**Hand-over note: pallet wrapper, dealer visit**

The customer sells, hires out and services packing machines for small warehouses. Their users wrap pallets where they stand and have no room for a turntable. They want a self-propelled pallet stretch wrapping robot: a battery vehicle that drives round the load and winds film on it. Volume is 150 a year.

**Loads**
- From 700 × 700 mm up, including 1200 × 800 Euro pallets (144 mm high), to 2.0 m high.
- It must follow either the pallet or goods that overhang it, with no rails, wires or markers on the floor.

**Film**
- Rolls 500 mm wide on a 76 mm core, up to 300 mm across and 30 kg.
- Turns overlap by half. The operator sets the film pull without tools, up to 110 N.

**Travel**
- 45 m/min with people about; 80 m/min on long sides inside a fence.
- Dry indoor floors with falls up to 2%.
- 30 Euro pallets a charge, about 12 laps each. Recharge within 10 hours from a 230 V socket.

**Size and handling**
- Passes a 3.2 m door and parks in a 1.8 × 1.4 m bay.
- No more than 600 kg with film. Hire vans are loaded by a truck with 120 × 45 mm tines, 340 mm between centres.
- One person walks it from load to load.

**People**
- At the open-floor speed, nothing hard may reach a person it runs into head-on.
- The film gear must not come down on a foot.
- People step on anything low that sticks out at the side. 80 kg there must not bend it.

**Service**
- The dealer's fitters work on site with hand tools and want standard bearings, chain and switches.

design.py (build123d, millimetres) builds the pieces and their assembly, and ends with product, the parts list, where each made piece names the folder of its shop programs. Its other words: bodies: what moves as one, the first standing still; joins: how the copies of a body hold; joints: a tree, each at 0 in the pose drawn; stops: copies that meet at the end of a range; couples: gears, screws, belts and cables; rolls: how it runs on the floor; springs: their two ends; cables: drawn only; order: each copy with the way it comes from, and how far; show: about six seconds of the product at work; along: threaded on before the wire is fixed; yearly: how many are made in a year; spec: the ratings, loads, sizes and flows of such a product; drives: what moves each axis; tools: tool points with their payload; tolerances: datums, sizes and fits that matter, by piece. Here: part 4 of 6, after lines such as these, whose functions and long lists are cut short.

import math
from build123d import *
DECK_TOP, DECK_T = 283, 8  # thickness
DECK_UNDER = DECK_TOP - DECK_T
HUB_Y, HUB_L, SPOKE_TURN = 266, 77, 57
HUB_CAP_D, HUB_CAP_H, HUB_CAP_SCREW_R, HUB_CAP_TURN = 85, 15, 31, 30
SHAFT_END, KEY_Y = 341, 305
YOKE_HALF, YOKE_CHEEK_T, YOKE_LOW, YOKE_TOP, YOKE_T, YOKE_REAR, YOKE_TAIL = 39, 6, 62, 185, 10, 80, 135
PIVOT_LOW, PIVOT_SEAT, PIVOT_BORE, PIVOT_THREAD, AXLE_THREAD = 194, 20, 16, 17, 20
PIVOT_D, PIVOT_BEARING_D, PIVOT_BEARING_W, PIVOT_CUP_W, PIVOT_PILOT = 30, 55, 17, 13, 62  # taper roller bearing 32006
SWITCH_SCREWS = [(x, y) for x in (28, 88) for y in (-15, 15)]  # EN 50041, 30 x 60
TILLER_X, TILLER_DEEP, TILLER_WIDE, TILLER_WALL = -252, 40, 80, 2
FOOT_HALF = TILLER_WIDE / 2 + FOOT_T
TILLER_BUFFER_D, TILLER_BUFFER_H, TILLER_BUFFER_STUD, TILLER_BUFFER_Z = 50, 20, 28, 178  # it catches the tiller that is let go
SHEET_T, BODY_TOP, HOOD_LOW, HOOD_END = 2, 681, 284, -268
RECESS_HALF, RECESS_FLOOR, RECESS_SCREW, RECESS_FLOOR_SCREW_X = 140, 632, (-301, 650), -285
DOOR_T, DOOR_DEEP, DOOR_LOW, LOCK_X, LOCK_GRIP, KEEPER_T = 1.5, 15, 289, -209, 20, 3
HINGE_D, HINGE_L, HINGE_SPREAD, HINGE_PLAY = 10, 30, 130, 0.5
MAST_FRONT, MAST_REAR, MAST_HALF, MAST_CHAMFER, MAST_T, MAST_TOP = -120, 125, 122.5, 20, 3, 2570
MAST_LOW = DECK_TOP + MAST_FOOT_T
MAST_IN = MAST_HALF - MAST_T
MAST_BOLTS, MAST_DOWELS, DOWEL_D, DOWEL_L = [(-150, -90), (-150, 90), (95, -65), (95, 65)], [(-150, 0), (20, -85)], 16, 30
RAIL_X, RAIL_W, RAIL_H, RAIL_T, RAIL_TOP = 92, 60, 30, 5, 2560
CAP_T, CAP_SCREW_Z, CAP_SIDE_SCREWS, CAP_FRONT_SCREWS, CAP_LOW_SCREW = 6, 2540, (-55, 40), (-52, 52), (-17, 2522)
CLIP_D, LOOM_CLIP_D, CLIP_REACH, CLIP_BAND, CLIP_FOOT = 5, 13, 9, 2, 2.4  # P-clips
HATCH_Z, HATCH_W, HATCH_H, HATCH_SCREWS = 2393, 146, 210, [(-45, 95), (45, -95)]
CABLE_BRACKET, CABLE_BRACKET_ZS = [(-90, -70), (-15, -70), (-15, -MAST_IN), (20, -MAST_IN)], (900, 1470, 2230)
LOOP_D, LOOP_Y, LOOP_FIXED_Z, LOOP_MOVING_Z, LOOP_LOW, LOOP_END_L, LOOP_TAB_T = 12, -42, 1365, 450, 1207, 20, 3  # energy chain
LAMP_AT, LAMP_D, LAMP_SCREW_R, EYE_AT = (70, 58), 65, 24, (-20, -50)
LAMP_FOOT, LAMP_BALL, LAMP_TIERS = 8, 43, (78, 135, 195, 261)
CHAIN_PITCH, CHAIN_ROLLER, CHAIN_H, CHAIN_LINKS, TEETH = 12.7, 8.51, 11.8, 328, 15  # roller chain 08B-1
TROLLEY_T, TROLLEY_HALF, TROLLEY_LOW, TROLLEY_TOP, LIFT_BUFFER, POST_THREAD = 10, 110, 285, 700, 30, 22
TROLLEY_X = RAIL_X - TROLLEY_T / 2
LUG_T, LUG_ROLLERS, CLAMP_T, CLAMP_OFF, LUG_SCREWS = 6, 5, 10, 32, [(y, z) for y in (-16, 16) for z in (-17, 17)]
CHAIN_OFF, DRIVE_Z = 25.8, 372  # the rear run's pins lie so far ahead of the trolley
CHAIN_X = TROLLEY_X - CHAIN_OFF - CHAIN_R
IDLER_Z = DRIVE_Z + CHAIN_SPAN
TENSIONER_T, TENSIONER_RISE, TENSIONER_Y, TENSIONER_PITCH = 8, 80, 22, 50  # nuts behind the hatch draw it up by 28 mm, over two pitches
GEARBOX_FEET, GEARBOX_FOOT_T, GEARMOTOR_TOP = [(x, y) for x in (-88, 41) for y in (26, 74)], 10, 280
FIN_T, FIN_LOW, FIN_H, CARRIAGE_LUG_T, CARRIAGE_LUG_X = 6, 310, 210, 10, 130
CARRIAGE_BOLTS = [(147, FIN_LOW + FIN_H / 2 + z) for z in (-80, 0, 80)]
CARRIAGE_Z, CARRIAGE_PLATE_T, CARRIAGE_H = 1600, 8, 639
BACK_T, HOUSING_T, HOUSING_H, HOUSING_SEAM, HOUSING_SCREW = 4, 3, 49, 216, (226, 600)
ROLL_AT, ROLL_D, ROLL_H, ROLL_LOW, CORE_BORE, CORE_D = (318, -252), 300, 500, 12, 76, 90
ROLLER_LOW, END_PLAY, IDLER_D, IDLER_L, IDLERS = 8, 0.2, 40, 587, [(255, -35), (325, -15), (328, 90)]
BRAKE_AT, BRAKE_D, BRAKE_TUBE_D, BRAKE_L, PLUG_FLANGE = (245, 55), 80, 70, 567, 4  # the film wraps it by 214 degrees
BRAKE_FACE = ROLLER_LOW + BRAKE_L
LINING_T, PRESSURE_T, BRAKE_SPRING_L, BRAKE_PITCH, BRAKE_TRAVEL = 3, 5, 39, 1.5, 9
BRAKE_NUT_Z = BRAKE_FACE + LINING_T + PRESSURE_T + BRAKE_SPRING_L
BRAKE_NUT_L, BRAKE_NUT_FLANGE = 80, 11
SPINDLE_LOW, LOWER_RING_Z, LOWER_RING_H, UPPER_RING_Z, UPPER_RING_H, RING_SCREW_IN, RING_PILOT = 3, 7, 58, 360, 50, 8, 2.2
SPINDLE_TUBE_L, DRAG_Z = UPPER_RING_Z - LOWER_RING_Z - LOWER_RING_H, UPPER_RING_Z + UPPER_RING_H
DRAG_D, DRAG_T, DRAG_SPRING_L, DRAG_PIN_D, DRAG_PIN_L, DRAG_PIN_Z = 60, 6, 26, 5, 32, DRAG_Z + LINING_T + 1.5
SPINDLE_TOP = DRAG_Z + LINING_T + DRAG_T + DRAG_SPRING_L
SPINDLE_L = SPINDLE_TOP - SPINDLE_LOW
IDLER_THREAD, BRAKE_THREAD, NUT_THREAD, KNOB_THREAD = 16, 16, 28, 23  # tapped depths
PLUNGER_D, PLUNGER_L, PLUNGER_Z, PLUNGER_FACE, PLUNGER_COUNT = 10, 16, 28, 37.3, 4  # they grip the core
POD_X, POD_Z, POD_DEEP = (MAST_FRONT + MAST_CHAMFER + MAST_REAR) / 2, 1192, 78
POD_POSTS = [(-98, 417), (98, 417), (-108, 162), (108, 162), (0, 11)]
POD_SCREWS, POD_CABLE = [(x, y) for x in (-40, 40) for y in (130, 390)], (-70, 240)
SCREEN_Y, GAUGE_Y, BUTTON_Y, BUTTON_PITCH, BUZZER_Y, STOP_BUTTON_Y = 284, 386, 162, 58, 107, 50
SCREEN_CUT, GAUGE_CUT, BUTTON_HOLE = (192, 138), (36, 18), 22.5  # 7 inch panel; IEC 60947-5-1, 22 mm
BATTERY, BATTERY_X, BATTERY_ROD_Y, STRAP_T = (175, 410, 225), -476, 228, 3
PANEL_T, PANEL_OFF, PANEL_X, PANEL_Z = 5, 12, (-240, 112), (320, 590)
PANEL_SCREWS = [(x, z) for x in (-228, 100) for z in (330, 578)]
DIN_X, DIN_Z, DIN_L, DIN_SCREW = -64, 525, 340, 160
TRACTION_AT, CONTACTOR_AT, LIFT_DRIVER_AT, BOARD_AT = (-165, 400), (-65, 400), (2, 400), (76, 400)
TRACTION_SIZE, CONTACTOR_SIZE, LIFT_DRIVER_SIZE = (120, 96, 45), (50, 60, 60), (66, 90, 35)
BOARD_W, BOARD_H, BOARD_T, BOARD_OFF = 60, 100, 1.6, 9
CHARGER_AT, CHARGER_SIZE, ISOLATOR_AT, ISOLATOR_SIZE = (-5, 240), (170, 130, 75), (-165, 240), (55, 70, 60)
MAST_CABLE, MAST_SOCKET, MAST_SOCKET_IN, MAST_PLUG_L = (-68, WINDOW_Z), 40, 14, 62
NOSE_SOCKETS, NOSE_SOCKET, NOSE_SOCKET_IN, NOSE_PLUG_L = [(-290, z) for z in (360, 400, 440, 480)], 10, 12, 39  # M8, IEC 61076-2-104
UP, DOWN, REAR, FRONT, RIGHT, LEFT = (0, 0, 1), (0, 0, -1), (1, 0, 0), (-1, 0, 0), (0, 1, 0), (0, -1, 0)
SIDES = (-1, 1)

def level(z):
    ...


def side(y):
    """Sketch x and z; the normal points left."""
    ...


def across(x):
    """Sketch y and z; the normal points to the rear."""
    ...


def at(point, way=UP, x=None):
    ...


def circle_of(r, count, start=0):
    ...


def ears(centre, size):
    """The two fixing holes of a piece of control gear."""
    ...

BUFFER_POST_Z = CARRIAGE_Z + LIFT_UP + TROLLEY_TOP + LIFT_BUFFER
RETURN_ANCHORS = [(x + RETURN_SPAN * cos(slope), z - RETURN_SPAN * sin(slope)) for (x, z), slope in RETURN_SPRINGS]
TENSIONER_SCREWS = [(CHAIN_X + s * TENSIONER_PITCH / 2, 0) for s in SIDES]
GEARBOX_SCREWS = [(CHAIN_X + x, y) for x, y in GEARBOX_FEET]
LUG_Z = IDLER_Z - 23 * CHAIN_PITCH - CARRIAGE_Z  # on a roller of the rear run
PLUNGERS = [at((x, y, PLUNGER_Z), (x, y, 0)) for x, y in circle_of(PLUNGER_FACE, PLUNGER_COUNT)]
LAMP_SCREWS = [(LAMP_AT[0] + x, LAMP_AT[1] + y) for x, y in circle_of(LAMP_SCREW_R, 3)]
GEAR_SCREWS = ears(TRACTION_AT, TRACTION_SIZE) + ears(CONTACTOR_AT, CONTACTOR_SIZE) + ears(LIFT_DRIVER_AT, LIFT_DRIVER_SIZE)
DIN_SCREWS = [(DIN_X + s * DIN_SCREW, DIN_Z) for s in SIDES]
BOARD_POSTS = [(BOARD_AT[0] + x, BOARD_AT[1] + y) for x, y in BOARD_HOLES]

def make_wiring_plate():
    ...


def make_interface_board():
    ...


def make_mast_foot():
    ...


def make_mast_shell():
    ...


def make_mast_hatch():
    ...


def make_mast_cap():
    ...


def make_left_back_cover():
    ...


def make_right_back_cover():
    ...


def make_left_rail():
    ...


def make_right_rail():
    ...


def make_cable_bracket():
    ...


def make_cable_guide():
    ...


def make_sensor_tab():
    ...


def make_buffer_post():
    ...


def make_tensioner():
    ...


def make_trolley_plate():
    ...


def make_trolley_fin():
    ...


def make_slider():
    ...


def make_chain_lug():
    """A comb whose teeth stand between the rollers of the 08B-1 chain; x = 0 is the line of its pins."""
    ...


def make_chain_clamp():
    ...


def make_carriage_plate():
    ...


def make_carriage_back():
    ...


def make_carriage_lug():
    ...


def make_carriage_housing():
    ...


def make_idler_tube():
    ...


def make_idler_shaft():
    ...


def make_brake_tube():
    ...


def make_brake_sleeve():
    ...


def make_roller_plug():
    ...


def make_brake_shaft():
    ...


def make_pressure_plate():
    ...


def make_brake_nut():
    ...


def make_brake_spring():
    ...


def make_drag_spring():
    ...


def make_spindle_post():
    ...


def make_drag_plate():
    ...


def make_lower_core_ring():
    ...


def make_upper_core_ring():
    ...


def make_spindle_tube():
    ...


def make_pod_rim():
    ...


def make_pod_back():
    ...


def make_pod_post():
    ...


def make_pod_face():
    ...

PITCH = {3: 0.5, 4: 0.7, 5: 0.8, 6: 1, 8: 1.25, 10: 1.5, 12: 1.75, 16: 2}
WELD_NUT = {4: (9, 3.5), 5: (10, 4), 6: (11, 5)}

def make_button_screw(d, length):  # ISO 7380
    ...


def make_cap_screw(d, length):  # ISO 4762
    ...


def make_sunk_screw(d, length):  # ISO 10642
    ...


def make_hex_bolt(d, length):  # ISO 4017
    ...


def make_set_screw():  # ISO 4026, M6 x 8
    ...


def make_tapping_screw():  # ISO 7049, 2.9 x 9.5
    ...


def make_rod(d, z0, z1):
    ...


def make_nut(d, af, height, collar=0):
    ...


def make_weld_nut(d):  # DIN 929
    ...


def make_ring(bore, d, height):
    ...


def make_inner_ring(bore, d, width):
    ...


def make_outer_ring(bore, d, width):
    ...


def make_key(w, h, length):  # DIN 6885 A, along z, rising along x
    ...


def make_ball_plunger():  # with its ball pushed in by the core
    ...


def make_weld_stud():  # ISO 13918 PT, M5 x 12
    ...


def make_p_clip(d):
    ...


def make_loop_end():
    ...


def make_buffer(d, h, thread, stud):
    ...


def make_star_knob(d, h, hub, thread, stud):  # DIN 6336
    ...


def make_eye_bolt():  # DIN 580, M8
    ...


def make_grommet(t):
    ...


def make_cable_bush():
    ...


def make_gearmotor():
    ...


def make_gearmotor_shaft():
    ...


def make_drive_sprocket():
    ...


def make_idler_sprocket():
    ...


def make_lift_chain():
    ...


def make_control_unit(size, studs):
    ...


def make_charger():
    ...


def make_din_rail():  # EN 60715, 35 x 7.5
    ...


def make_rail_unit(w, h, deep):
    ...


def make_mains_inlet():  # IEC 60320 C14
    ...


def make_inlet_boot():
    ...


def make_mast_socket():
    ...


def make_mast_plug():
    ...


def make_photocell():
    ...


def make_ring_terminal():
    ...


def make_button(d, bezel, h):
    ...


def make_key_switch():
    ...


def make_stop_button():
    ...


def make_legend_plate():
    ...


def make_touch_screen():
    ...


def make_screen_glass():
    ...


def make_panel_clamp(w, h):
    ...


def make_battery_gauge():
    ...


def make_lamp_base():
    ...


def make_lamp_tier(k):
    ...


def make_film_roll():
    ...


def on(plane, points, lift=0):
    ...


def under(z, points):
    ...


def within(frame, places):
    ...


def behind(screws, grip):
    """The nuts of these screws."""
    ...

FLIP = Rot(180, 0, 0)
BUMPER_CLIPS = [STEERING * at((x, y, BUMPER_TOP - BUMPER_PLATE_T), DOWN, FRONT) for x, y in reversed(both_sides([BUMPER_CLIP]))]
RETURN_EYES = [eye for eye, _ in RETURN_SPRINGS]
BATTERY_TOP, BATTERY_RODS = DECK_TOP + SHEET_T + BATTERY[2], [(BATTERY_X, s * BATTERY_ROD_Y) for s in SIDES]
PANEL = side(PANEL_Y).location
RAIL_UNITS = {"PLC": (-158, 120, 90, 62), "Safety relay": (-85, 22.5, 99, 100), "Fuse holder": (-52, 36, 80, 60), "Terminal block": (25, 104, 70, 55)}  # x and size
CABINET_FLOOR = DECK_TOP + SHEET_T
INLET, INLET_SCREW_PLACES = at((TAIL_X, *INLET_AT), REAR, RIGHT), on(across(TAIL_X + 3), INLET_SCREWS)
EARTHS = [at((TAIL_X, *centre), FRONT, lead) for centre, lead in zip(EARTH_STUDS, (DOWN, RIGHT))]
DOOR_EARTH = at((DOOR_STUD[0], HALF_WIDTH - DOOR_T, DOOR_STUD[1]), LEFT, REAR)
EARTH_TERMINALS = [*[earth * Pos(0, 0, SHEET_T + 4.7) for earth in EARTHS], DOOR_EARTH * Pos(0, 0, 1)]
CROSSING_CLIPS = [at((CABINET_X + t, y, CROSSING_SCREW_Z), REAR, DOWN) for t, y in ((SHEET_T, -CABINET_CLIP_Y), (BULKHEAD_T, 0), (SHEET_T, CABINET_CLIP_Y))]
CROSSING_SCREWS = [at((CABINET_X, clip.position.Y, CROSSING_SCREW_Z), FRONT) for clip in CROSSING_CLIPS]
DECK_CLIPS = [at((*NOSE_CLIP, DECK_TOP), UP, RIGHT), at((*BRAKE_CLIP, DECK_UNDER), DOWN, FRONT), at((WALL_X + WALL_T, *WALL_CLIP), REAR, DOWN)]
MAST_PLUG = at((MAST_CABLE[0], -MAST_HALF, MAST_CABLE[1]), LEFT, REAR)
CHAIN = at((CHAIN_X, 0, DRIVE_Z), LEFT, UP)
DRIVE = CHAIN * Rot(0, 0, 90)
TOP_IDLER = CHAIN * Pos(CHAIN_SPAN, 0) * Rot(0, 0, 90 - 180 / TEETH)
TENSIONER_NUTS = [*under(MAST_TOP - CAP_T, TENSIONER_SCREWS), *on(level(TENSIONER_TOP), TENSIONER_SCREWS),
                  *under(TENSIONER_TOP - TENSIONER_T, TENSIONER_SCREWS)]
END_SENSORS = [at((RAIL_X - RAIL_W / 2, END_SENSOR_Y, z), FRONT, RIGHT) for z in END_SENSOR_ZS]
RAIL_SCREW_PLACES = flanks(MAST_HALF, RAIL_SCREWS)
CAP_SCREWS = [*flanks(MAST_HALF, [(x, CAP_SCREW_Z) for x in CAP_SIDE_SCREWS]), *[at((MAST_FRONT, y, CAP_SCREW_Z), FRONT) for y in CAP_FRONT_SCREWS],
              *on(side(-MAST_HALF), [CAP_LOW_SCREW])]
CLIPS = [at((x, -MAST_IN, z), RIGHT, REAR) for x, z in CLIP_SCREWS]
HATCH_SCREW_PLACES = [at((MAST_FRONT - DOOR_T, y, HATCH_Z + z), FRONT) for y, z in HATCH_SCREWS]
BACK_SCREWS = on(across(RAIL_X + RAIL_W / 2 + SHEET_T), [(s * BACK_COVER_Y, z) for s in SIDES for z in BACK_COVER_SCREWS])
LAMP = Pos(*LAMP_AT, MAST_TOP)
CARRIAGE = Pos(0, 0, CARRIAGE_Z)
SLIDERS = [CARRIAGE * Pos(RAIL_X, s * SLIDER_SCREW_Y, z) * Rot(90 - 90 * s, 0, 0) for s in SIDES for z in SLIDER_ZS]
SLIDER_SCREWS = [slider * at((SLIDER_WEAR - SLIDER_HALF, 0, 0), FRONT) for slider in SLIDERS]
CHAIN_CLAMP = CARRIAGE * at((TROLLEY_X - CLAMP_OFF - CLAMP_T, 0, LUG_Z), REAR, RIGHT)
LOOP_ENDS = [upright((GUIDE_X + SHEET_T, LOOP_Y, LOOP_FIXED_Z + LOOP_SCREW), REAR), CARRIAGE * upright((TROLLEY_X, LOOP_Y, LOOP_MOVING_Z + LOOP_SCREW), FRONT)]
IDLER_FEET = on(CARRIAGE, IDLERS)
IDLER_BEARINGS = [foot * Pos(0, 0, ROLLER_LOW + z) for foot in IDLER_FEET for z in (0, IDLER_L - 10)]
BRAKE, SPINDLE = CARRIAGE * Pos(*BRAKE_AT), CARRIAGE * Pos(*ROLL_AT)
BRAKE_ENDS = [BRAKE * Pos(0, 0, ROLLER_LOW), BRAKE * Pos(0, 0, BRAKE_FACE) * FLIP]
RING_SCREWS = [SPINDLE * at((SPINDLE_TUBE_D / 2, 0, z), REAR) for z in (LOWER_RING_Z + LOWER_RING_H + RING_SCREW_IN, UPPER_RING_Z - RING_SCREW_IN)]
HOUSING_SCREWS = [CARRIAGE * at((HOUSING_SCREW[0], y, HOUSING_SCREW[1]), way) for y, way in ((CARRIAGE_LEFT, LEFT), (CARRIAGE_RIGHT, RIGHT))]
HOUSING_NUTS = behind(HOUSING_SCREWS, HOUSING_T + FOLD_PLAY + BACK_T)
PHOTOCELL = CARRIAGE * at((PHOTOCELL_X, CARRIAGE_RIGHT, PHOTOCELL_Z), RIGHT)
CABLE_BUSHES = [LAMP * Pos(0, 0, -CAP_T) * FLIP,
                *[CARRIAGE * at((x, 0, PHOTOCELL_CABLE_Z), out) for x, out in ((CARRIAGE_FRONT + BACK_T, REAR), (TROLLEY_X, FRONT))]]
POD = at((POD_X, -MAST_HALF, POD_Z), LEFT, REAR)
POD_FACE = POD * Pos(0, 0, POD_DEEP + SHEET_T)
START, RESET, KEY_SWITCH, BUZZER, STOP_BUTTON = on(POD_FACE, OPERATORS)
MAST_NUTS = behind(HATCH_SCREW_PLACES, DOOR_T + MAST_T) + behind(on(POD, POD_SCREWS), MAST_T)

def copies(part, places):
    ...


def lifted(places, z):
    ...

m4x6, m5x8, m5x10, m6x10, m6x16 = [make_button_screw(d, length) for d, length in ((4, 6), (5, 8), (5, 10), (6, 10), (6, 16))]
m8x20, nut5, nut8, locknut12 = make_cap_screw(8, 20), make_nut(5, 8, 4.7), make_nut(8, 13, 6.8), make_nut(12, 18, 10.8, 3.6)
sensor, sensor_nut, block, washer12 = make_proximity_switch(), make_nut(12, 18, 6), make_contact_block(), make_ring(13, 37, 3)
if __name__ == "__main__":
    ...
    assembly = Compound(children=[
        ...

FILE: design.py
        *copies(nut8, on(level(DECK_TOP), BATTERY_RODS) + on(level(BATTERY_TOP + STRAP_T), BATTERY_RODS)),  # Battery nut
        Pos(*CHARGER_AT, CABINET_FLOOR) * make_charger(),  # Charger-1
        Pos(*ISOLATOR_AT, CABINET_FLOOR) * make_control_unit(ISOLATOR_SIZE, 2),  # Isolator-1
        *copies(make_button_screw(5, 12), on(level(CABINET_FLOOR + 3), ears(CHARGER_AT, CHARGER_SIZE) + ears(ISOLATOR_AT, ISOLATOR_SIZE))),  # Charger screw
        INLET * make_mains_inlet(),  # Charger inlet-1
        INLET * make_inlet_boot(),  # Inlet boot-1
        *copies(make_button_screw(3, 8), INLET_SCREW_PLACES),  # Inlet screw
        *copies(make_nut(3, 5.5, 2.4), behind(INLET_SCREW_PLACES, 3 + SHEET_T)),  # Inlet nut
        *copies(make_rod(5, 0, 15), EARTHS),  # Earth stud
        DOOR_EARTH * make_weld_stud(),  # Door earth stud-1
        *copies(make_ring_terminal(), EARTH_TERMINALS),  # Earth terminal
        *copies(nut5, lifted(EARTHS, SHEET_T) + lifted(EARTH_TERMINALS, 0.8)),  # Earth nut
        *copies(make_ring(5, 7.1, PANEL_OFF), on(side(-RECESS_HALF), PANEL_SCREWS)),  # Plate standoff
        PANEL * Pos(0, 0, -PANEL_T) * make_wiring_plate(),  # Wiring plate-1
        *copies(make_button_screw(5, 12), on(PANEL, PANEL_SCREWS)),  # Wiring plate screw
        PANEL * Pos(DIN_X, DIN_Z) * make_din_rail(),  # DIN rail-1
        PANEL * Pos(RAIL_UNITS["PLC"][0], DIN_Z) * make_rail_unit(*RAIL_UNITS["PLC"][1:]),  # PLC-1
        PANEL * Pos(RAIL_UNITS["Safety relay"][0], DIN_Z) * make_rail_unit(*RAIL_UNITS["Safety relay"][1:]),  # Safety relay-1
        PANEL * Pos(RAIL_UNITS["Fuse holder"][0], DIN_Z) * make_rail_unit(*RAIL_UNITS["Fuse holder"][1:]),  # Fuse holder-1
        PANEL * Pos(RAIL_UNITS["Terminal block"][0], DIN_Z) * make_rail_unit(*RAIL_UNITS["Terminal block"][1:]),  # Terminal block-1
        PANEL * Pos(*TRACTION_AT) * make_control_unit(TRACTION_SIZE, 4),  # Traction controller-1
        PANEL * Pos(*CONTACTOR_AT) * make_control_unit(CONTACTOR_SIZE, 2),  # Main contactor-1
        PANEL * Pos(*LIFT_DRIVER_AT) * make_control_unit(LIFT_DRIVER_SIZE, 4),  # Lift controller-1
        *copies(m5x8, on(PANEL, GEAR_SCREWS, 3) + on(PANEL, DIN_SCREWS, 1)),  # Control gear screw, thread lock
        *copies(make_ring(3, 4.2, PANEL_T + BOARD_OFF), on(PANEL, BOARD_POSTS, -PANEL_T)),  # Board standoff
        PANEL * Pos(*BOARD_AT, BOARD_OFF) * make_interface_board(),  # Interface board-1
        *copies(make_button_screw(3, 8), on(PANEL, BOARD_POSTS, BOARD_OFF + BOARD_T)),  # Board screw

        Pos(0, 0, DECK_TOP) * make_mast_foot(),  # Mast foot-1
        Location() * make_mast_shell(),  # Mast shell-1
        *copies(make_weld_nut(5), MAST_NUTS),  # Mast wall nut
        *copies(make_cable_bracket(), [Pos(0, 0, z) for z in CABLE_BRACKET_ZS]),  # Cable bracket
        Location() * make_cable_guide(),  # Cable guide-1
        *copies(make_loop_end(), LOOP_ENDS),  # Energy chain end
        *copies(make_button_screw(4, 10), lifted(LOOP_ENDS, LOOP_TAB_T)),  # Energy chain screw, thread lock
        LOOP_ENDS[0] * Pos(0, 0, -SHEET_T) * FLIP * make_nut(4, 7, 3.2),  # Energy chain nut-1
        *copies(make_p_clip(CLIP_D), CLIPS + DECK_CLIPS[1:]),  # Cable clip
        *copies(make_button_screw(5, 12), behind(CLIPS, MAST_T) + CROSSING_SCREWS),  # Clip screw, thread lock
        *copies(nut5, lifted(CLIPS + CROSSING_CLIPS + BUMPER_CLIPS, CLIP_FOOT)),  # Clip nut
        *copies(make_rod(DOWEL_D, 0, DOWEL_L), on(level(DECK_UNDER), MAST_DOWELS)),  # Mast dowel
        *copies(make_cap_screw(10, 20), on(level(MAST_LOW), MAST_BOLTS)),  # Mast screw
        Pos(RAIL_X, -MAST_IN) * make_left_rail(),  # Left rail-1
        Pos(RAIL_X, MAST_IN) * Rot(0, 0, 180) * make_right_rail(),  # Right rail-1
        *copies(m5x8, RAIL_SCREW_PLACES),  # Rail screw
        *copies(make_sensor_tab(), END_SENSORS),  # Sensor tab
        Pos(RAIL_X, 0, BUFFER_POST_Z) * make_buffer_post(),  # Buffer post-1
        *copies(make_buffer(LIFT_BUFFER, LIFT_BUFFER, 8, 20), [Pos(RAIL_X, 0, MAST_LOW), Pos(RAIL_X, 0, BUFFER_POST_Z) * FLIP]),  # Trolley buffer
        Pos(CHAIN_X, 0, DRIVE_Z) * make_gearmotor(),  # Lift gearmotor-1
        DRIVE * make_gearmotor_shaft(),  # Lift output shaft-1
        *copies(m8x20, on(level(MAST_LOW + GEARBOX_FOOT_T), GEARBOX_SCREWS)),  # Gearmotor screw
        DRIVE * Pos(6.5, 0, 10.5) * make_key(6, 6, 25),  # Sprocket key-1
        DRIVE * make_drive_sprocket(),  # Drive sprocket-1
        DRIVE * at((20.5, 0, 14), REAR) * make_set_screw(),  # Sprocket set screw-1
        CHAIN * make_lift_chain(),  # Lift chain-1
        TOP_IDLER * make_idler_sprocket(),  # Top sprocket-1
        TOP_IDLER * Pos(0, 0, -9) * make_ring(16, 24, 18),  # Top sprocket inner ring-1
        TOP_IDLER * Pos(0, 0, -TENSIONER_Y) * make_ring(16.5, 24, TENSIONER_Y - 9),  # Top sprocket spacer-1
        TOP_IDLER * Pos(0, 0, 9) * make_hex_bolt(16, 60),  # Top sprocket bolt-1
        TOP_IDLER * Pos(0, 0, -TENSIONER_Y - TENSIONER_T) * FLIP * make_nut(16, 24, 14.8),  # Top sprocket nut-1
        Pos(CHAIN_X, 0, IDLER_Z) * make_tensioner(),  # Chain tensioner-1
        *copies(make_hex_bolt(8, 150), on(level(MAST_TOP), TENSIONER_SCREWS)),  # Tensioner screw
        *copies(nut8, TENSIONER_NUTS),  # Tensioner nut
        Pos(0, 0, MAST_TOP) * make_mast_cap(),  # Mast cap-1
        *copies(m6x10, CAP_SCREWS),  # Mast cap screw
        Pos(*EYE_AT, MAST_TOP) * make_eye_bolt(),  # Eye bolt-1
        *copies(nut8, under(MAST_TOP - CAP_T, [EYE_AT])),  # Eye bolt nut
        LAMP * make_lamp_base(),  # Stack light base-1
        LAMP * Pos(0, 0, LAMP_TIERS[1]) * make_lamp_tier(1),  # Green lamp-1
        LAMP * Pos(0, 0, LAMP_TIERS[2]) * make_lamp_tier(2),  # Red lamp-1
        *copies(make_button_screw(5, 20), under(MAST_TOP - CAP_T, LAMP_SCREWS)),  # Stack light screw
        *copies(nut5, on(level(MAST_TOP + LAMP_FOOT), LAMP_SCREWS)),  # Stack light nut
        at((MAST_FRONT - DOOR_T, 0, HATCH_Z), REAR, RIGHT) * make_mast_hatch(),  # Mast hatch-1
        *copies(m5x10, HATCH_SCREW_PLACES),  # Hatch screw
        Location() * make_left_back_cover(),  # Left back cover-1
        Location() * make_right_back_cover(),  # Right back cover-1
        *copies(m4x6, BACK_SCREWS),  # Back cover screw
        POD * Pos(*POD_CABLE, -MAST_T) * make_grommet(MAST_T),  # Mast grommet-1
        MAST_PLUG * make_mast_socket(),  # Mast socket-1
        MAST_PLUG * Pos(0, 0, -MAST_T) * FLIP * make_nut(MAST_SOCKET, 46, 5),  # Mast socket nut-1
        MAST_PLUG * make_mast_plug(),  # Mast plug-1

        CARRIAGE * across(TROLLEY_X).location * make_trolley_plate(),  # Trolley plate-1
        CARRIAGE * side(FIN_T / 2).location * make_trolley_fin(),  # Trolley fin-1
        *copies(make_slider(), SLIDERS),  # Slider
        *copies(make_sunk_screw(5, 30), SLIDER_SCREWS),  # Slider screw, thread lock
        CARRIAGE * at((TROLLEY_X - CHAIN_OFF, LUG_T / 2, LUG_Z), LEFT, REAR) * make_chain_lug(),  # Chain lug-1
        CHAIN_CLAMP * make_chain_clamp(),  # Chain clamp-1
        *copies(make_ring(6.4, 12, CLAMP_OFF), on(CHAIN_CLAMP, LUG_SCREWS, CLAMP_T)),  # Chain clamp spacer
        *copies(make_cap_screw(6, 50), on(CHAIN_CLAMP, LUG_SCREWS, CLAMP_T + CLAMP_OFF + TROLLEY_T)),  # Chain clamp screw, thread lock
        CARRIAGE * make_carriage_plate(),  # Carriage plate-1
        CARRIAGE * make_carriage_back(),  # Carriage back-1
        CARRIAGE * side(FIN_T / 2 + CARRIAGE_LUG_T).location * make_carriage_lug(),  # Carriage lug-1
        *copies(make_hex_bolt(10, 16), on(CARRIAGE * side(-FIN_T / 2).location, CARRIAGE_BOLTS)),  # Carriage bolt, thread lock
        CARRIAGE * make_carriage_housing(),  # Carriage housing-1
        *copies(make_weld_nut(6), HOUSING_NUTS),  # Housing nut
        *copies(make_button_screw(6, 12), HOUSING_SCREWS),  # Housing screw, thread lock
        PHOTOCELL * make_photocell(),  # Height photocell-1
        PHOTOCELL * Pos(0, 0, -HOUSING_T - 4) * make_nut(18, 24, 4),  # Photocell nut-1
        *copies(make_cable_bush(), CABLE_BUSHES),  # Cable bush
        *copies(make_idler_shaft(), IDLER_FEET),  # Idler shaft
        *copies(make_idler_tube(), lifted(IDLER_FEET, ROLLER_LOW)),  # Idler roller
        *copies(make_outer_ring(12, 32, 10), IDLER_BEARINGS),  # Idler bearing outer ring
        *copies(make_inner_ring(12, 32, 10), IDLER_BEARINGS),  # Idler bearing inner ring
        *copies(make_ring(12.2, 17, ROLLER_LOW), IDLER_FEET),  # Idler spacer
        *copies(m6x16, within(CARRIAGE, under(-CARRIAGE_PLATE_T, IDLERS)) + lifted(IDLER_FEET, CARRIAGE_H)),  # Idler screw
        BRAKE * make_brake_shaft(),  # Brake shaft-1
        BRAKE * Pos(0, 0, -CARRIAGE_PLATE_T) * FLIP * m8x20,  # Brake shaft screw-1
        BRAKE * make_ring(17.2, 23, ROLLER_LOW + 1),  # Brake roller spacer-1
        BRAKE * Pos(0, 0, ROLLER_LOW + PLUG_FLANGE) * make_brake_tube(),  # Brake roller tube-1
        BRAKE * Pos(0, 0, ROLLER_LOW + PLUG_FLANGE + 2) * make_brake_sleeve(),  # Brake roller cover-1
        *copies(make_roller_plug(), BRAKE_ENDS),  # Roller plug
        *copies(make_outer_ring(17, 40, 12), lifted(BRAKE_ENDS, 1)),  # Brake bearing outer ring
        *copies(make_inner_ring(17, 40, 12), lifted(BRAKE_ENDS, 1)),  # Brake bearing inner ring
        BRAKE * Pos(0, 0, BRAKE_FACE) * make_ring(44, 76, LINING_T),  # Brake lining-1
        BRAKE * Pos(0, 0, BRAKE_FACE + LINING_T) * make_pressure_plate(),  # Pressure plate-1
        BRAKE * Pos(0, 0, BRAKE_NUT_Z - BRAKE_SPRING_L) * make_brake_spring(),  # Brake spring-1
        BRAKE * Pos(0, 0, BRAKE_NUT_Z) * make_brake_nut(),  # Brake nut-1
        BRAKE * Pos(0, 0, BRAKE_NUT_Z + BRAKE_NUT_L) * make_star_knob(50, 32, 18, 10, 20),  # Brake knob-1
        SPINDLE * Pos(0, 0, SPINDLE_LOW) * make_spindle_post(),  # Spindle post-1
        *copies(washer12, [SPINDLE, SPINDLE * Pos(0, 0, SPINDLE_TOP)]),  # Spindle washer
        *copies(locknut12, [SPINDLE * Pos(0, 0, -CARRIAGE_PLATE_T) * FLIP, SPINDLE * Pos(0, 0, SPINDLE_TOP + 3)]),  # Spindle locknut
        SPINDLE * Pos(0, 0, 3) * make_ring(20.2, 35, 1),  # Spindle thrust washer-1
        SPINDLE * Pos(0, 0, 4) * make_ring(20.2, 35, 3),  # Spindle thrust cage-1
        SPINDLE * Pos(0, 0, LOWER_RING_Z) * make_lower_core_ring(),  # Lower core ring-1
        *copies(make_ball_plunger(), within(SPINDLE * Pos(0, 0, LOWER_RING_Z), PLUNGERS)),  # Core plunger
        SPINDLE * Pos(0, 0, LOWER_RING_Z + LOWER_RING_H) * make_spindle_tube(),  # Spindle tube-1
        SPINDLE * Pos(0, 0, UPPER_RING_Z) * make_upper_core_ring(),  # Upper core ring-1
        *copies(make_tapping_screw(), RING_SCREWS),  # Core ring screw
        SPINDLE * at((0, 0, DRAG_PIN_Z), REAR) * Pos(0, 0, -DRAG_PIN_L / 2) * make_rod(DRAG_PIN_D, 0, DRAG_PIN_L),  # Drag pin-1
        SPINDLE * Pos(0, 0, DRAG_Z) * make_ring(36, DRAG_D, LINING_T),  # Drag disc-1
        SPINDLE * Pos(0, 0, DRAG_Z + LINING_T) * make_drag_plate(),  # Drag plate-1
        SPINDLE * Pos(0, 0, SPINDLE_TOP - DRAG_SPRING_L) * make_drag_spring(),  # Drag spring-1
        SPINDLE * Pos(0, 0, ROLL_LOW) * make_ring(CORE_BORE, CORE_D, ROLL_H + 2),  # Film core-1
        SPINDLE * Pos(0, 0, ROLL_LOW) * make_film_roll(),  # Film roll-1

        POD * make_pod_back(),  # Pod back-1
        *copies(make_pod_rim(), [POD, POD * Pos(0, 0, POD_DEEP) * Rot(0, 180, 0)]),  # Pod rim
        *copies(make_pod_post(), on(POD, POD_POSTS, SHEET_T)),  # Pod post
        *copies(m5x10, on(POD, POD_SCREWS, SHEET_T)),  # Pod back screw
        POD * Pos(0, 0, POD_DEEP) * make_pod_face(),  # Pod face-1
        *copies(m5x8, on(POD_FACE, POD_POSTS)),  # Pod face screw
        POD_FACE * Pos(0, SCREEN_Y) * make_touch_screen(),  # Touch screen-1
        POD_FACE * Pos(0, SCREEN_Y) * make_screen_glass(),  # Screen glass-1
        POD_FACE * Pos(0, SCREEN_Y, -SHEET_T) * make_panel_clamp(*SCREEN_CUT),  # Screen clamp-1
        POD_FACE * Pos(0, GAUGE_Y) * make_battery_gauge(),  # Battery gauge-1
        POD_FACE * Pos(0, GAUGE_Y, -SHEET_T) * make_panel_clamp(*GAUGE_CUT),  # Gauge clamp-1
        *copies(make_legend_plate(), [START, RESET]),  # Legend plate
        STOP_BUTTON * make_ring(22.3, 60, 1),  # Stop disc-1
        START * Pos(0, 0, 1) * make_button(22, 29.5, 10),  # Start button-1
        RESET * Pos(0, 0, 1) * make_button(22, 29.5, 10),  # Reset button-1
        KEY_SWITCH * make_key_switch(),  # Key switch-1
        BUZZER * make_button(22, 29.5, 15),  # Buzzer-1
        STOP_BUTTON * Pos(0, 0, 1) * make_stop_button(),  # Emergency stop button-1
        *copies(block, lifted([START, RESET, KEY_SWITCH, BUZZER], -SHEET_T)),  # Contact block
        STOP_BUTTON * Pos(0, 0, -SHEET_T) * block,  # Stop contact block-1
    ])


# ---- The product

GREY, PALE, ZINC, RED = "#4c5056 paint", "#d2d2d0 paint", "zinc steel", "#e0413c plastic"
STEEL, STRONG, SHEET, BAR, FREE_CUTTING = "mild steel S235", "structural steel S355", "steel DC01", "steel C45", "free-cutting steel 11SMnPb30"


def every(name, last, first=1):
    return [f"{name}-{k}" for k in range(first, last + 1)]


def ones(*names):
    return [f"{name}-1" for name in names]


def made(material, finish, *names, **more):
    return {name: {"folder": name.lower().replace(" ", "_"), "material": material, "finish": finish, **more} for name in names}


def standard(size, *names, finish=ZINC):
    return {name: {"bought": size, "finish": finish} for name in names}


def unit(sold_as, material, finish, grams, *threads):
    return {"bought": sold_as, "material": material, "finish": finish, "grams": grams, **({"threads": list(threads)} if threads else {})}


def thread(male, d, z0, z1, pitch=0, on=(0, 0)):
    return {"male": male, "d": d, "pitch": pitch or PITCH[d], "from": [*on, z0], "to": [*on, z1]}


def tapped(d, centres, z0, z1):
    return [thread(False, d, z0, z1, on=centre) for centre in centres]


def point(place, x=0, y=0, z=0):
    return list((place * Pos(x, y, z)).position)


def way(place, local=UP):
    return list(Vector(point(place, *local)) - place.position)


def hinge(name, base, place, local=UP, **more):
    return {"name": name, "type": "hinge", "on": base, "moves": name, "at": point(place), "axis": way(place, local), **more}


def welds(base, *others):
    return [[other, base, "weld"] for other in others]


def put(direction, travel, *names):
    return {"put": list(names), "from": list(direction), "travel": travel}


def led(path, *names):
    return {"put": list(names), "path": [list(move) for move in path]}


def axially(name, places, travel, local=UP, first=1):
    """Steps for copies that come along their own axes; parallel ones share a step."""
    steps = {}
    for k, place in enumerate(places, first):
        steps.setdefault(tuple(round(v, 5) for v in way(place, local)), []).append(f"{name}-{k}")
    return [put(direction, travel, *names) for direction, names in steps.items()]


def group(name, first, *steps):
    return {"group": name, "steps": [{"put": first}, *steps]}


def clipping(k):
    """The steps for clip k of the leads that cross between the cabinets."""
    return [put(FRONT, 15, f"Clip screw, thread lock-{len(CLIPS) + k}"), put(REAR, 20, f"Loom clip-{k}"), put(REAR, 20, f"Clip nut-{len(CLIPS) + k}")]


TRANSAXLE = "transaxle gear motor 24 V 800 W, suppressed, 16.5:1 with differential, 60 N m at 115 rpm, peak 200 N m, " \
            "spring brake 180 N m at the axle, with detented hand release and its microswitch"
GEARMOTOR = "self-locking worm gear motor 24 V 200 W on feet, suppressed, 80:1, 26 rpm, 32 N m, with spring brake 2 N m and two-channel 24 V Hall encoder"
FLANGE_UNIT = "square flange bearing for a 25 shaft, bolts 70 apart"
REAR_WHEEL, FRONT_WHEEL = "polyurethane drive wheel 250 x 60, keyed bore 25, cast iron", "polyurethane wheel 200 x 50, seats for 6204, cast iron"

FEELER_WHEEL, CAM_LOCK = "pneumatic wheel 3.00-4, 260 x 85, ball bearings, bore 25", "cam lock 19 x 20, cam 45, keyed alike"
DOOR_HINGE, IDLER_SPROCKET = "weld-on hinge 10 x 60, through pin tapped M4", "idler sprocket 08B-1, 15 teeth, ball bearing, bore 16"
STACK_LIGHT, SCREEN = "LED stack light 24 V 3 W, red and green, on a swivel foot", "7 inch touch panel 24 V 6 W"
GAUGE, PROXIMITY = "battery gauge 24 V with low-voltage contact", "inductive proximity switch M12 x 1, 24 V, 4 mm"
PIVOT_BEARING, THRUST_20 = "taper roller bearing 32006, 30 x 55 x 17", "needle thrust bearing 20 x 35"
BUTTON_THREAD = thread(True, 22, 0, -16, 1.5)

PIECES = {
    **made(STEEL, GREY, "Left skirt", "Right skirt", "Nose plate", "Front fork pocket", "Rear fork pocket", "Axle cheek", "Cross wall", "Rear wall",
           "Arch band", "Axle hanger", "Hood tab", "Stop tab", "Spring lug", "Spring post", "Ballast plate", "Yoke top", "Stop post",
           "Bumper band", "Buffer post", "Hoop clamp", "Switch arm", "Bulkhead", "Hood saddle", "Battery strap", "Mast foot", "Mast shell", "Mast cap",
           "Trolley plate", "Trolley fin", "Carriage lug", "Carriage back", "Carriage housing", "Pod post", "Buffer bracket", "Striker", "Steering vane",
           "Buffer seat"),
    **made(STEEL, GREY, "Deck", threads=tapped(8, BATTERY_RODS, DECK_T, 0)),
    **made(STEEL, GREY, "Yoke cheek", threads=tapped(8, RETURN_ANCHORS, YOKE_CHEEK_T, 0)),
    **made(STEEL, GREY, "Carriage plate", threads=tapped(12, [ROLL_AT], 0, -CARRIAGE_PLATE_T)),
    **made(STEEL, PALE, "Tiller foot", threads=[{"male": False, "d": 8, "pitch": 1.25, "from": [x, s * FOOT_HALF, z], "to": [x, s * TILLER_WIDE / 2, z]}
                                                for s in SIDES for x, z in RETURN_EYES]),
    **made(STRONG, GREY, "Front axle", "Chain lug", "Bumper plate"),
    **made(STRONG, PALE, "Arm shoe"),
    **made(STRONG, GREY, "Pivot shaft", threads=[thread(True, PIVOT_D, DECK_TOP + 14 - YOKE_TOP, DECK_TOP + 14 - PIVOT_THREAD - YOKE_TOP, 1.5)]),
    **made(SHEET, GREY, "Battery tray", "Hood top", "Left hood side", "Right hood side", "Hood recess", "Mast hatch", "Left back cover", "Right back cover",
           "Cable bracket", "Cable guide", "Pod back", "Pod rim", "Pod face", "Button plate"),
    **made(STEEL, PALE, "Fold stop bar", "Tiller leg", "Tiller neck", "Tiller grip", "Arm root", "Arm ramp", "Arm head", "Arm cap",
           "Rod sleeve", "Lock keeper", "Tiller pad"),
    **made(SHEET, PALE, "Left cabinet", "Right cabinet", "Door"),
    **made(STEEL, ZINC, "Wiring plate", "Chain tensioner", "Chain clamp", "Pressure plate", "Drag plate"),
    **made(STEEL, "steel", "Left rail", "Right rail", "Sensor tab"),  # the tracks are greased, and reached behind the back covers
    **made(STRONG, ZINC, "Brake roller tube"),
    **made(BAR, ZINC, "Pivot housing", "Tiller pin", "Feeler rod", "Idler shaft"),
    **made(FREE_CUTTING, ZINC, "Hub cap", "Roller plug"),
    **made(BAR, ZINC, "Spindle post", threads=[thread(True, 12, -27, -3), thread(True, 12, SPINDLE_L + 25, SPINDLE_L + 3)]),
    **made(FREE_CUTTING, ZINC, "Axle cap", threads=[thread(True, 10, -3, -16)]),
    **made(BAR, ZINC, "Brake shaft", threads=[thread(True, 12, BRAKE_NUT_Z + 16, BRAKE_NUT_Z - BRAKE_TRAVEL + 3, BRAKE_PITCH)]),
    **made(FREE_CUTTING, ZINC, "Brake nut", threads=[thread(False, 12, 0, NUT_THREAD, BRAKE_PITCH)]),
    **made("phosphor bronze", "bronze", "Tiller bush"),
    **made("PP", "#4c5056 plastic", "Bumper hoop", "Left switch cam", "Right switch cam"),
    **made("acetal (POM)", "black plastic", "Slider", "Lower core ring", "Upper core ring"),
    **made("aluminium 6061-T6", "#3a3d42 paint", "Idler roller"),
    **made("aluminium 6061-T6", "aluminium", "Spindle tube"),
    **made("spring steel", "blackened steel", "Brake spring", "Drag spring"),
    **made("FR4", "green plastic", "Interface board"),

    # Medium thread lock also goes on the axle caps, the tiller's buffer and the screws of mast, rails, drives, arm, hoop, switches and rollers.
    **standard("ISO7380 M3x8", "Inlet screw", "Board screw"),
    **standard("ISO7380 M4x6", "Back cover screw", "Lock cam screw, thread lock", "Hinge screw, thread lock"),
    **standard("ISO7380 M4x8", "Button plate screw, thread lock"),
    **standard("ISO7380 M4x10", "Energy chain screw, thread lock"),
    **standard("ISO7380 M5x8", "Rail screw", "Control gear screw, thread lock"),
    **standard("ISO7380 M5x8", "Pod face screw", finish="blackened steel"),
    **standard("ISO7380 M5x10", "Recess screw", "Hatch screw", "Pod back screw", "Bulkhead ear screw, thread lock", "Deck clip screw, thread lock"),
    **standard("ISO7380 M5x12", "Charger screw", "Wiring plate screw", "Clip screw, thread lock", "Switch screw"),
    **standard("ISO7380 M5x16", "Bumper clip screw, thread lock"),
    **standard("ISO7380 M5x20", "Stack light screw"),
    **standard("ISO7380 M6x8", "Hood screw"),
    **standard("ISO7380 M6x10", "Bulkhead screw", "Cabinet screw", "Mast cap screw"),
    **standard("ISO7380 M6x12", "Housing screw, thread lock"),
    **standard("ISO7380 M6x16", "Hoop screw", "Idler screw"),
    **standard("ISO4762 M6x50", "Chain clamp screw, thread lock"),
    **standard("ISO4762 M8x20", "Transaxle screw", "Arm screw", "Brake shaft screw", "Gearmotor screw"),
    **standard("ISO4762 M10x20", "Mast screw"),
    **standard("ISO10642 M5x25", "Hub cap screw"),
    **standard("ISO10642 M5x30", "Slider screw, thread lock"),
    **standard("ISO10642 M6x20", "Pivot screw"),
    **standard("ISO4017 M8x20", "Shaft end bolt, thread lock"),
    **standard("ISO4017 M8x25", "Spring eye bolt"),
    **standard("ISO4017 M8x35", "Spring anchor bolt"),
    **standard("ISO4017 M8x70", "Ballast bolt"),
    **standard("ISO4017 M8x150", "Tensioner screw"),
    **standard("ISO4017 M10x16", "Carriage bolt, thread lock"),
    **standard("ISO4017 M10x25", "Axle bearing bolt"),
    **standard("ISO4017 M16x60", "Top sprocket bolt"),
    **standard("ISO4026 M6x8", "Sprocket set screw"),
    **standard("ROD M8x250", "Battery rod"),
    **standard("TAPPING 2.9x9.5", "Core ring screw"),
    **standard("ISO2338 5x32", "Drag pin", finish="steel"),
    **standard("ISO2338 16x30", "Mast dowel", finish="steel"),
    **standard("STUD M5x15", "Earth stud"),
    **standard("ISO4032 M3", "Inlet nut"),
    **standard("ISO4032 M4", "Energy chain nut"),
    **standard("ISO4032 M5", "Earth nut", "Clip nut", "Bulkhead ear nut"),
    **standard("ISO4032 M5", "Stack light nut", finish="blackened steel"),
    **standard("ISO4032 M6", "Buffer nut"),
    **standard("ISO4032 M8", "Spring bolt nut", "Battery nut", "Tensioner nut", "Eye bolt nut"),
    **standard("ISO4032 M16", "Top sprocket nut"),
    **standard("ISO4035 M12x1", "Sensor nut"),
    **standard("ISO7040 M12", "Spindle locknut", "Return buffer nut"),
    **standard("STANDOFF M5x12", "Plate standoff"),
    **standard("STANDOFF M3x14", "Board standoff"),
    **standard("BEARING 6204", "Front bearing outer ring", "Front bearing inner ring", finish="steel"),
    **standard("BEARING 6201", "Idler bearing outer ring", "Idler bearing inner ring", finish="steel"),
    **standard("BEARING 6203", "Brake bearing outer ring", "Brake bearing inner ring", finish="steel"),

    **{name: unit(f"hexagon weld nut DIN 929 M{d}", STEEL, GREY, grams, thread(False, d, 0, WELD_NUT[d][1]))
       for name, d, grams in (("Button plate nut", 4, 1.5), ("Saddle nut", 5, 2), ("Mast wall nut", 5, 2), ("Housing nut", 6, 3))},
    "Transaxle gearbox": unit(TRANSAXLE, "aluminium", "aluminium", 9000),
    "Traction motor": unit(TRANSAXLE, "steel", "black paint", 12000),
    "Traction brake": unit(TRANSAXLE, "steel", "black paint", 2000),
    "Brake release lever": unit(TRANSAXLE, "steel", ZINC, 90),
    "Half shaft": unit(TRANSAXLE, "steel", "steel", 1700, thread(False, 8, SHAFT_END, SHAFT_END - 20)),
    "Axle bearing housing": unit(FLANGE_UNIT, "cast iron", "black paint", 745),
    "Axle bearing inner ring": unit(FLANGE_UNIT, "bearing steel", "steel", 86),
    "Wheel key": unit("parallel key DIN 6885 A 8 x 7 x 50", "steel", "steel", 21),
    "Rear wheel centre": unit(REAR_WHEEL, "cast iron", "#26282b paint", 5400, *tapped(5, circle_of(HUB_CAP_SCREW_R, 4, HUB_CAP_TURN), HUB_L, HUB_L - 14)),
    "Rear tyre": unit(REAR_WHEEL, "polyurethane", RED, 1030),
    "Shaft end washer": unit("shaft end washer 9 x 36 x 3", "steel", ZINC, 22),
    "Pivot bearing outer ring": unit(PIVOT_BEARING, "bearing steel", "steel", 56),
    "Pivot bearing inner ring": unit(PIVOT_BEARING, "bearing steel", "steel", 114),
    "Pivot washer": unit("plain washer 30.2 x 54 x 3", "steel", ZINC, 37),
    "Pivot locknut": unit("self-locking slotted nut M30 x 1.5", "steel", ZINC, 58, thread(False, PIVOT_D, 0, 10.5, 1.5)),
    "Steering buffer": unit("rubber stop buffer 25 x 25, stud M6 x 18", "rubber", "black rubber", 23, thread(True, 6, 0, -18)),
    "Return buffer": unit("rubber stop buffer 75 x 50, 55 Shore A, stud M12 x 37", "rubber", "black rubber", 360, thread(True, 12, 0, -37)),
    "Tiller buffer": unit("rubber stop buffer 50 x 20, 55 Shore A, stud M10 x 28", "rubber", "black rubber", 90, thread(True, 10, 0, -TILLER_BUFFER_STUD)),
    "Corner sensor": unit(PROXIMITY + ", NO", "brass", "nickel", 25, thread(True, 12, 1, 45, 1)),
    "Lift end sensor": unit(PROXIMITY + ", NC", "brass", "nickel", 25, thread(True, 12, 1, 45, 1)),
    "Steering stop sensor": unit(PROXIMITY + ", NC", "brass", "nickel", 25, thread(True, 12, 1, 45, 1)),
    "Steering spring": unit("tension spring 4 x 40, free length 320, 0.83 N/mm, initial tension 70 N, 70 coils of EN 10270-1 DH, coned to loops of 28",
                            "spring steel", "blackened steel", 780),
    "Front wheel centre": unit(FRONT_WHEEL, "cast iron", "#6f7174 paint", 5600),
    "Front tyre": unit(FRONT_WHEEL, "polyurethane", RED, 390),
    "Front bearing spacer": unit("spacer sleeve 20.2 x 26 x 28", "steel", "steel", 46),
    "Bumper switch": unit("safety limit switch 24 V, EN 50041, side roller plunger, 2 NC with positive opening (IEC 60947-5-1 annex K), travel 6", "zinc",
                          "#26282b plastic", 420, *tapped(5, SWITCH_SCREWS, 0, 10)),
    "Drive button": unit("push button 16 mm, 24 V, 3 changeover contacts", "plastic", "nickel", 10, thread(True, 16, 0, -16, 1)),
    "Drive button nut": unit("panel nut M16 x 1", "brass", "nickel", 3, thread(False, 16, 0, 3, 1)),
    "Tiller circlip": {**unit("shaft circlip DIN 471, for 16", "spring steel", "blackened steel", 1), "flexible": True},
    "Tiller spring": unit("tension spring 2.8 x 18, free length 137, 4.7 N/mm, initial tension 55 N, 39 coils of EN 10270-1 DH, coned to raised loops of 14.5",
                          "spring steel", "blackened steel", 93),
    "Clamp knob": unit("star knob DIN 6336 40, stud M8 x 30", "plastic", "black plastic", 30, thread(True, 8, 0, -30)),
    "Rod circlip": {**unit("shaft circlip DIN 471, for 25", "spring steel", "blackened steel", 2), "flexible": True},
    "Feeler bearings": unit(FEELER_WHEEL, "bearing steel", "steel", 330),
    "Feeler rim": unit(FEELER_WHEEL, "steel", ZINC, 650),
    "Feeler tyre": unit(FEELER_WHEEL, "rubber", "black rubber", 850),
    "Hinge pin half": unit(DOOR_HINGE, STEEL, PALE, 26, thread(False, 4, HINGE_L + HINGE_PLAY, HINGE_L + HINGE_PLAY - 8)),
    "Hinge socket half": unit(DOOR_HINGE, STEEL, PALE, 13),
    "Lock barrel": unit(CAM_LOCK, "zinc", "chrome", 21, thread(True, 19, 0, -LOCK_GRIP + 0.2, 1)),
    "Lock plug": unit(CAM_LOCK, "zinc", "chrome", 16, thread(False, 4, -LOCK_GRIP - 1.8, 6 - LOCK_GRIP)),
    "Lock cam": unit("cam 45 for a cam lock, square hole 6", "steel", ZINC, 12),
    "Lock nut": unit("panel nut M19 x 1", "steel", ZINC, 3, thread(False, 19, 0, 3, 1)),
    "Cabinet grommet": unit("rubber grommet, hole 30, sheet 2", "rubber", "black rubber", 4),
    "Mast grommet": unit("rubber grommet, hole 30, sheet 3", "rubber", "black rubber", 4),
    "Deck grommet": unit("rubber grommet, hole 30, wall 10", "rubber", "black rubber", 6),
    "Cable bush": unit("snap-in cable grommet, hole 11", "rubber", "black rubber", 1),
    "Cable clip": unit("P-clip 5 mm, nylon, M5", "nylon", "black plastic", 1),
    "Loom clip": unit("P-clip 13 mm, nylon, M5", "nylon", "black plastic", 2),
    "Energy chain end": unit("energy chain 12 x 14, R43, 1050 long, with two end brackets", "nylon", "black plastic", 5),
    "Mast socket": unit("circular panel socket M40 x 1.5, 2 contacts 25 A and 35 of 5 A", "aluminium", "nickel", 90,
                        thread(True, MAST_SOCKET, 0, -MAST_SOCKET_IN, 1.5), thread(True, MAST_SOCKET, 15, 4, 1.5)),
    "Mast socket nut": unit("panel nut M40 x 1.5", "brass", "nickel", 24, thread(False, MAST_SOCKET, 0, 5, 1.5)),
    "Mast plug": unit("circular cable plug M40 x 1.5, 2 contacts 25 A and 35 of 5 A", "aluminium", "nickel", 160, thread(False, MAST_SOCKET, 4, 15, 1.5)),
    **{name: unit(f"panel socket M8 x 1, {poles}, with flying leads", "brass", "nickel", 8, thread(True, NOSE_SOCKET, 0, -NOSE_SOCKET_IN, 0.75),
                  thread(False, 8, 3, -4, 1)) for name, poles in (("Nose socket", "4 poles, 3 A"), ("Tiller socket", "8 poles, 1.5 A"))},
    "Nose socket nut": unit("panel nut M10 x 0.75", "brass", "nickel", 1, thread(False, NOSE_SOCKET, 0, 2.5, 0.75)),
    **{name: unit(f"moulded plug M8 x 1, {poles}, on its lead", "plastic", "black plastic", 7, thread(True, 8, 3, -3.5, 1))
       for name, poles in (("Nose plug", "4 poles, 3 A"), ("Tiller plug", "8 poles, 1.5 A"))},
    "Battery": unit("AGM lead battery 12 V 120 Ah", "plastic", "#3a3d42 plastic", 35000),
    "Charger": unit("battery charger 230 V to 24 V 15 A, with a fixed mains lead, mains and output fuses and drive inhibit", "aluminium", "aluminium", 2200),
    "Isolator": unit("battery isolator 24 V 150 A, with main fuse 125 A and a 20 A fused charging tap on the battery side", "plastic", "red plastic", 350),
    "Charger inlet": unit("appliance inlet IEC 60320 C14, 250 V 10 A", "plastic", "black plastic", 12),
    "Inlet boot": unit("insulating boot for a C14 inlet", "rubber", "black rubber", 14),
    "Earthing washer": unit("serrated lock washer DIN 6798 A 6.4", "spring steel", ZINC, 0.4),
    "Door earth stud": unit("weld stud M5 x 12, ISO 13918 PT, steel 4.8, copper plated", STEEL, "copper", 1.6, thread(True, 5, 12, 1)),
    "Earth terminal": unit("crimp ring terminal M5, 1.5-2.5 mm2", "copper", "tin", 0.8),
    "DIN rail": unit("top hat rail EN 60715 35 x 7.5, 340 long", "steel", ZINC, 115),
    "PLC": unit("PLC 24 V 5 W, 16 inputs of which 2 count at 10 kHz, 10 outputs, 2 analogue outputs", "plastic", "light grey plastic", 400),
    "Safety relay": unit("safety relay 24 V, two channels, monitored reset, contacts 3 NO and 1 NC of 6 A", "plastic", "yellow plastic", 200),
    "Fuse holder": unit("two-pole fuse holder with fuses 5 A and 20 A", "plastic", "light grey plastic", 110),
    "Terminal block": unit("terminal block, double-deck, 40 ways with bridges, 2.5 mm2, 24 A", "plastic", "grey plastic", 280),
    "Traction controller": unit("DC motor controller 24 V 150 A, reversing, with enable, inhibit and full-speed inputs, status and brake outputs", "aluminium",
                                "black plastic", 600),
    "Main contactor": unit("DC contactor 24 V 150 A with mirror contact", "plastic", "black plastic", 450),
    "Lift controller": unit("DC motor controller 24 V 25 A, reversing, with enable input and brake output", "aluminium", "black plastic", 220),
    "Trolley buffer": unit("rubber stop buffer 30 x 30, stud M8 x 20", "rubber", "black rubber", 44, thread(True, 8, 0, -20)),
    "Lift gearmotor": unit(GEARMOTOR, "aluminium", "#6f7174 paint", 5900),
    "Lift output shaft": unit(GEARMOTOR, "steel", "steel", 280),
    "Sprocket key": unit("parallel key DIN 6885 A 6 x 6 x 25", "steel", "steel", 7),
    "Drive sprocket": unit("sprocket 08B-1, 15 teeth, bore 20, keyway 6", BAR, "steel", 341,
                           {"male": False, "d": 6, "pitch": 1, "from": [22.5, 0, 14], "to": [12.8, 0, 14]}),
    "Lift chain": unit(f"roller chain 08B-1, simplex, {CHAIN_LINKS} pitches", "steel", "blackened steel", 2910),
    "Chain clamp spacer": unit("spacer sleeve 6.4 x 12 x 32", "steel", ZINC, 20),
    "Top sprocket": unit(IDLER_SPROCKET, "steel", "steel", 150),
    "Top sprocket inner ring": unit(IDLER_SPROCKET, "bearing steel", "steel", 35),
    "Top sprocket spacer": unit("spacer sleeve 16.5 x 24 x 13", "steel", ZINC, 24),
    "Eye bolt": unit("eye bolt DIN 580 M8", "steel", "#3a3d42 paint", 60, thread(True, 8, 0, -13)),
    "Stack light base": unit(STACK_LIGHT, "plastic", "#3a3d42 plastic", 220),
    "Green lamp": unit(STACK_LIGHT, "PC", "#19e619 plastic", 70),
    "Red lamp": unit(STACK_LIGHT, "PC", "#f01414 plastic", 75),
    "Height photocell": unit("diffuse photocell M18 x 1, 24 V, 1 m", "plastic", "black plastic", 30, thread(True, 18, 0, -30, 1)),
    "Photocell nut": unit("panel nut M18 x 1", "brass", "nickel", 6, thread(False, 18, 0, 4, 1)),
    "Idler spacer": unit("spacer sleeve 12.2 x 17 x 8", "steel", ZINC, 7),
    "Brake roller spacer": unit("spacer sleeve 17.2 x 23 x 9", "steel", ZINC, 13),
    "Brake roller cover": unit("rubber roller sleeve 70 x 80, NBR 60 Shore A", "rubber", "black rubber", 800),
    "Brake lining": unit("friction ring 76 x 44 x 3", "phenolic laminate", "brown plastic", 17),
    "Brake knob": unit("star knob DIN 6336 50, stud M10 x 20", "plastic", "black plastic", 50, thread(True, 10, 0, -20)),
    "Spindle washer": unit("large washer ISO 7093 M12", "steel", ZINC, 22),
    "Spindle thrust washer": unit(THRUST_20 + ", washer AS2035", "bearing steel", "steel", 5),
    "Spindle thrust cage": unit(THRUST_20 + ", AXK2035 with washer AS2035", "bearing steel", "steel", 10),
    "Core plunger": unit("press-in ball plunger 10 x 16, stroke 2, 20 to 40 N", "stainless steel", "steel", 7),
    "Drag disc": unit("friction ring 60 x 36 x 3", "phenolic laminate", "brown plastic", 10),
    "Film core": {**unit("stretch film roll 500 mm on a 76 mm core", "card", "#d8b070 paint", 800), "prop": True},
    "Film roll": {**unit("stretch film roll 500 mm on a 76 mm core", "LDPE", "#ececee plastic", 29600), "prop": True},
    "Touch screen": unit(SCREEN, "plastic", "#26282b plastic", 520),
    "Screen glass": unit(SCREEN, "glass", "#d8d8d6 plastic", 55),
    "Screen clamp": unit("clamp frame for a 192 x 138 panel cut-out", "plastic", "black plastic", 25),
    "Battery gauge": unit(GAUGE, "plastic", "#d8d8d6 plastic", 30),
    "Gauge clamp": unit("clamp frame for a 36 x 18 panel cut-out", "plastic", "black plastic", 5),
    "Legend plate": unit("legend holder for 22 mm operators", "plastic", "white plastic", 2),
    "Stop disc": unit("yellow ring 60 for an emergency stop", "plastic", "#f2e21e plastic", 3),
    "Start button": unit("push button head 22 mm, green", "plastic", "#19d219 plastic", 20, BUTTON_THREAD),
    "Reset button": unit("push button head 22 mm, blue", "plastic", "#1e96e6 plastic", 20, BUTTON_THREAD),
    "Key switch": unit("key switch head 22 mm, three positions", "plastic", "#55585c plastic", 45, BUTTON_THREAD),
    "Buzzer": unit("flashing buzzer head 22 mm, 24 V", "plastic", "#d21428 plastic", 20, BUTTON_THREAD),
    "Emergency stop button": unit("emergency stop button head 22 mm, mushroom 40, twist to release", "plastic", "#f0502d plastic", 40, BUTTON_THREAD),
    "Contact block": unit("contact block 24 V 6 A with ring nut, for 22 mm operators", "plastic", "black plastic", 30, thread(False, 22, 0, -16, 1.5)),
    "Stop contact block": unit("contact block 24 V 6 A, 2 NC with positive opening, with ring nut, for 22 mm operators", "plastic", "black plastic", 30,
                               thread(False, 22, 0, -16, 1.5)),
}

HANDS = ("left", "right")
YOKE = [*ones("Yoke top", "Pivot shaft", "Front axle", "Stop post", "Steering vane", "Striker", "Bumper plate", "Bumper band"), *every("Yoke cheek", 2),
        "Spring post-2", "Buffer seat-1"]
DOOR_EARTHING = ["Door earth stud-1", "Earth terminal-3", "Earth nut-5"]
BODIES = {
    "chassis": ["Deck-1"],
    **{f"{hand} wheel": [*[f"{name}-{k}" for name in ("Half shaft", "Axle bearing inner ring", "Wheel key", "Rear wheel centre", "Rear tyre",
                                                      "Shaft end washer", "Shaft end bolt, thread lock", "Hub cap")],
                         *every("Hub cap screw", 4 * k, 4 * k - 3)]
       for k, hand in enumerate(HANDS, 1)},
    "brake release": ["Brake release lever-1"],
    "steering": [*YOKE, *every("Pivot bearing inner ring", 2), *ones("Left switch cam", "Right switch cam"),
                 *every("Loom clip", 6, 5), *every("Clip nut", 10, 9), *every("Bumper clip screw, thread lock", 2),
                 *every("Front bearing inner ring", 4), *every("Front bearing spacer", 2), *every("Axle cap", 2), *every("Hoop clamp", 2),
                 *every("Switch arm", 4), *every("Bumper switch", 2), *every("Hoop screw", 8), *every("Switch screw", 8), *every("Tiller circlip", 2),
                 *every("Spring anchor bolt", 4), *every("Tiller spring", 4), *every("Spring bolt nut", 8, 5), *every("Arm screw", 3),
                 *ones("Pivot washer", "Pivot locknut", "Bumper hoop", "Tiller pin", "Arm shoe", "Arm root", "Arm ramp", "Arm head", "Arm cap", "Rod sleeve",
                       "Clamp knob", "Tiller buffer")],
    **{f"{hand} front wheel": [f"Front wheel centre-{k}", f"Front tyre-{k}", *every("Front bearing outer ring", 2 * k, 2 * k - 1)]
       for k, hand in enumerate(HANDS, 1)},
    "tiller": [*ones("Tiller foot", "Fold stop bar", "Tiller leg", "Tiller pad", "Tiller neck", "Button plate"), *every("Spring eye bolt", 4),
               *every("Spring bolt nut", 4),
               *[copy for name in ("Tiller grip", "Button plate nut", "Button plate screw, thread lock", "Drive button", "Drive button nut",
                                   "Tiller bush") for copy in every(name, 2)]],
    "feeler height": [*ones("Feeler rod", "Feeler bearings"), *every("Rod circlip", 3)],
    "feeler wheel": ones("Feeler rim", "Feeler tyre"),
    **{f"{hand} door": [f"Door-{k}", f"Lock barrel-{k}", f"Lock nut-{k}", *every("Hinge socket half", 2 * k, 2 * k - 1), *earth]
       for k, hand, earth in zip((1, 2), HANDS, ([], DOOR_EARTHING))},
    **{f"{hand} lock": [f"Lock plug-{k}", f"Lock cam-{k}", f"Lock cam screw, thread lock-{k}"] for k, hand in enumerate(HANDS, 1)},
    "lift sprocket": ones("Lift output shaft", "Sprocket key", "Drive sprocket", "Sprocket set screw"),
    "top sprocket": ["Top sprocket-1"],
    "lift": ["Cable bush-2", "Cable bush-3", "Energy chain end-2", "Energy chain screw, thread lock-2", *every("Chain clamp spacer", 4),
             *ones("Trolley plate", "Trolley fin", "Carriage lug", "Chain lug", "Chain clamp", "Carriage plate", "Carriage back",
                   "Carriage housing", "Height photocell", "Photocell nut", "Brake shaft", "Brake shaft screw", "Brake roller spacer", "Brake lining",
                   "Pressure plate", "Brake spring", "Spindle post", "Spindle thrust washer", "Drag pin", "Drag disc", "Drag plate", "Drag spring"),
             *[copy for name, count in (("Slider", 4), ("Slider screw, thread lock", 4), ("Chain clamp screw, thread lock", 4),
                                        ("Carriage bolt, thread lock", 3), ("Housing nut", 2), ("Housing screw, thread lock", 2), ("Idler shaft", 3),
                                        ("Idler spacer", 3), ("Idler bearing inner ring", 6), ("Idler screw", 6), ("Brake bearing inner ring", 2),
                                        ("Spindle washer", 2), ("Spindle locknut", 2)) for copy in every(name, count)]],
    **{f"idler {k}": [f"Idler roller-{k}", *every("Idler bearing outer ring", 2 * k, 2 * k - 1)] for k in (1, 2, 3)},
    "brake roller": [*ones("Brake roller tube", "Brake roller cover"), *every("Roller plug", 2), *every("Brake bearing outer ring", 2)],
    "film tension": ones("Brake nut", "Brake knob"),
    "film roll": [*ones("Spindle thrust cage", "Lower core ring", "Spindle tube", "Upper core ring", "Film core", "Film roll"),
                  *every("Core ring screw", 2), *every("Core plunger", PLUNGER_COUNT)],
}

JOINS = [  # welds are MIG, the weld nuts tacked, the door's stud shot on, the hoop's cams hot-gas welded
    *welds("Deck-1", *ones("Left skirt", "Right skirt", "Nose plate", "Front fork pocket", "Rear fork pocket", "Cross wall", "Rear wall"),
           *ones("Axle hanger", "Battery tray", "Stop tab", "Buffer bracket"), *every("Axle cheek", 2), *every("Hood tab", 5)),  # the hood tabs from inside only
    *welds("Left skirt-1", *ones("Arch band", "Spring lug", "Cross wall", "Rear fork pocket")),
    *welds("Right skirt-1", "Arch band-2", *ones("Cross wall", "Rear fork pocket")),
    *welds("Cross wall-1", "Buffer bracket-1", *every("Axle cheek", 2)), *welds("Rear wall-1", *every("Axle cheek", 2)), *welds("Spring lug-1", "Spring post-1"),
    *welds("Yoke top-1", "Pivot shaft-1", "Stop post-1", *every("Yoke cheek", 2)), *welds("Front axle-1", *every("Yoke cheek", 2)),
    *welds("Buffer seat-1", *every("Yoke cheek", 2)),
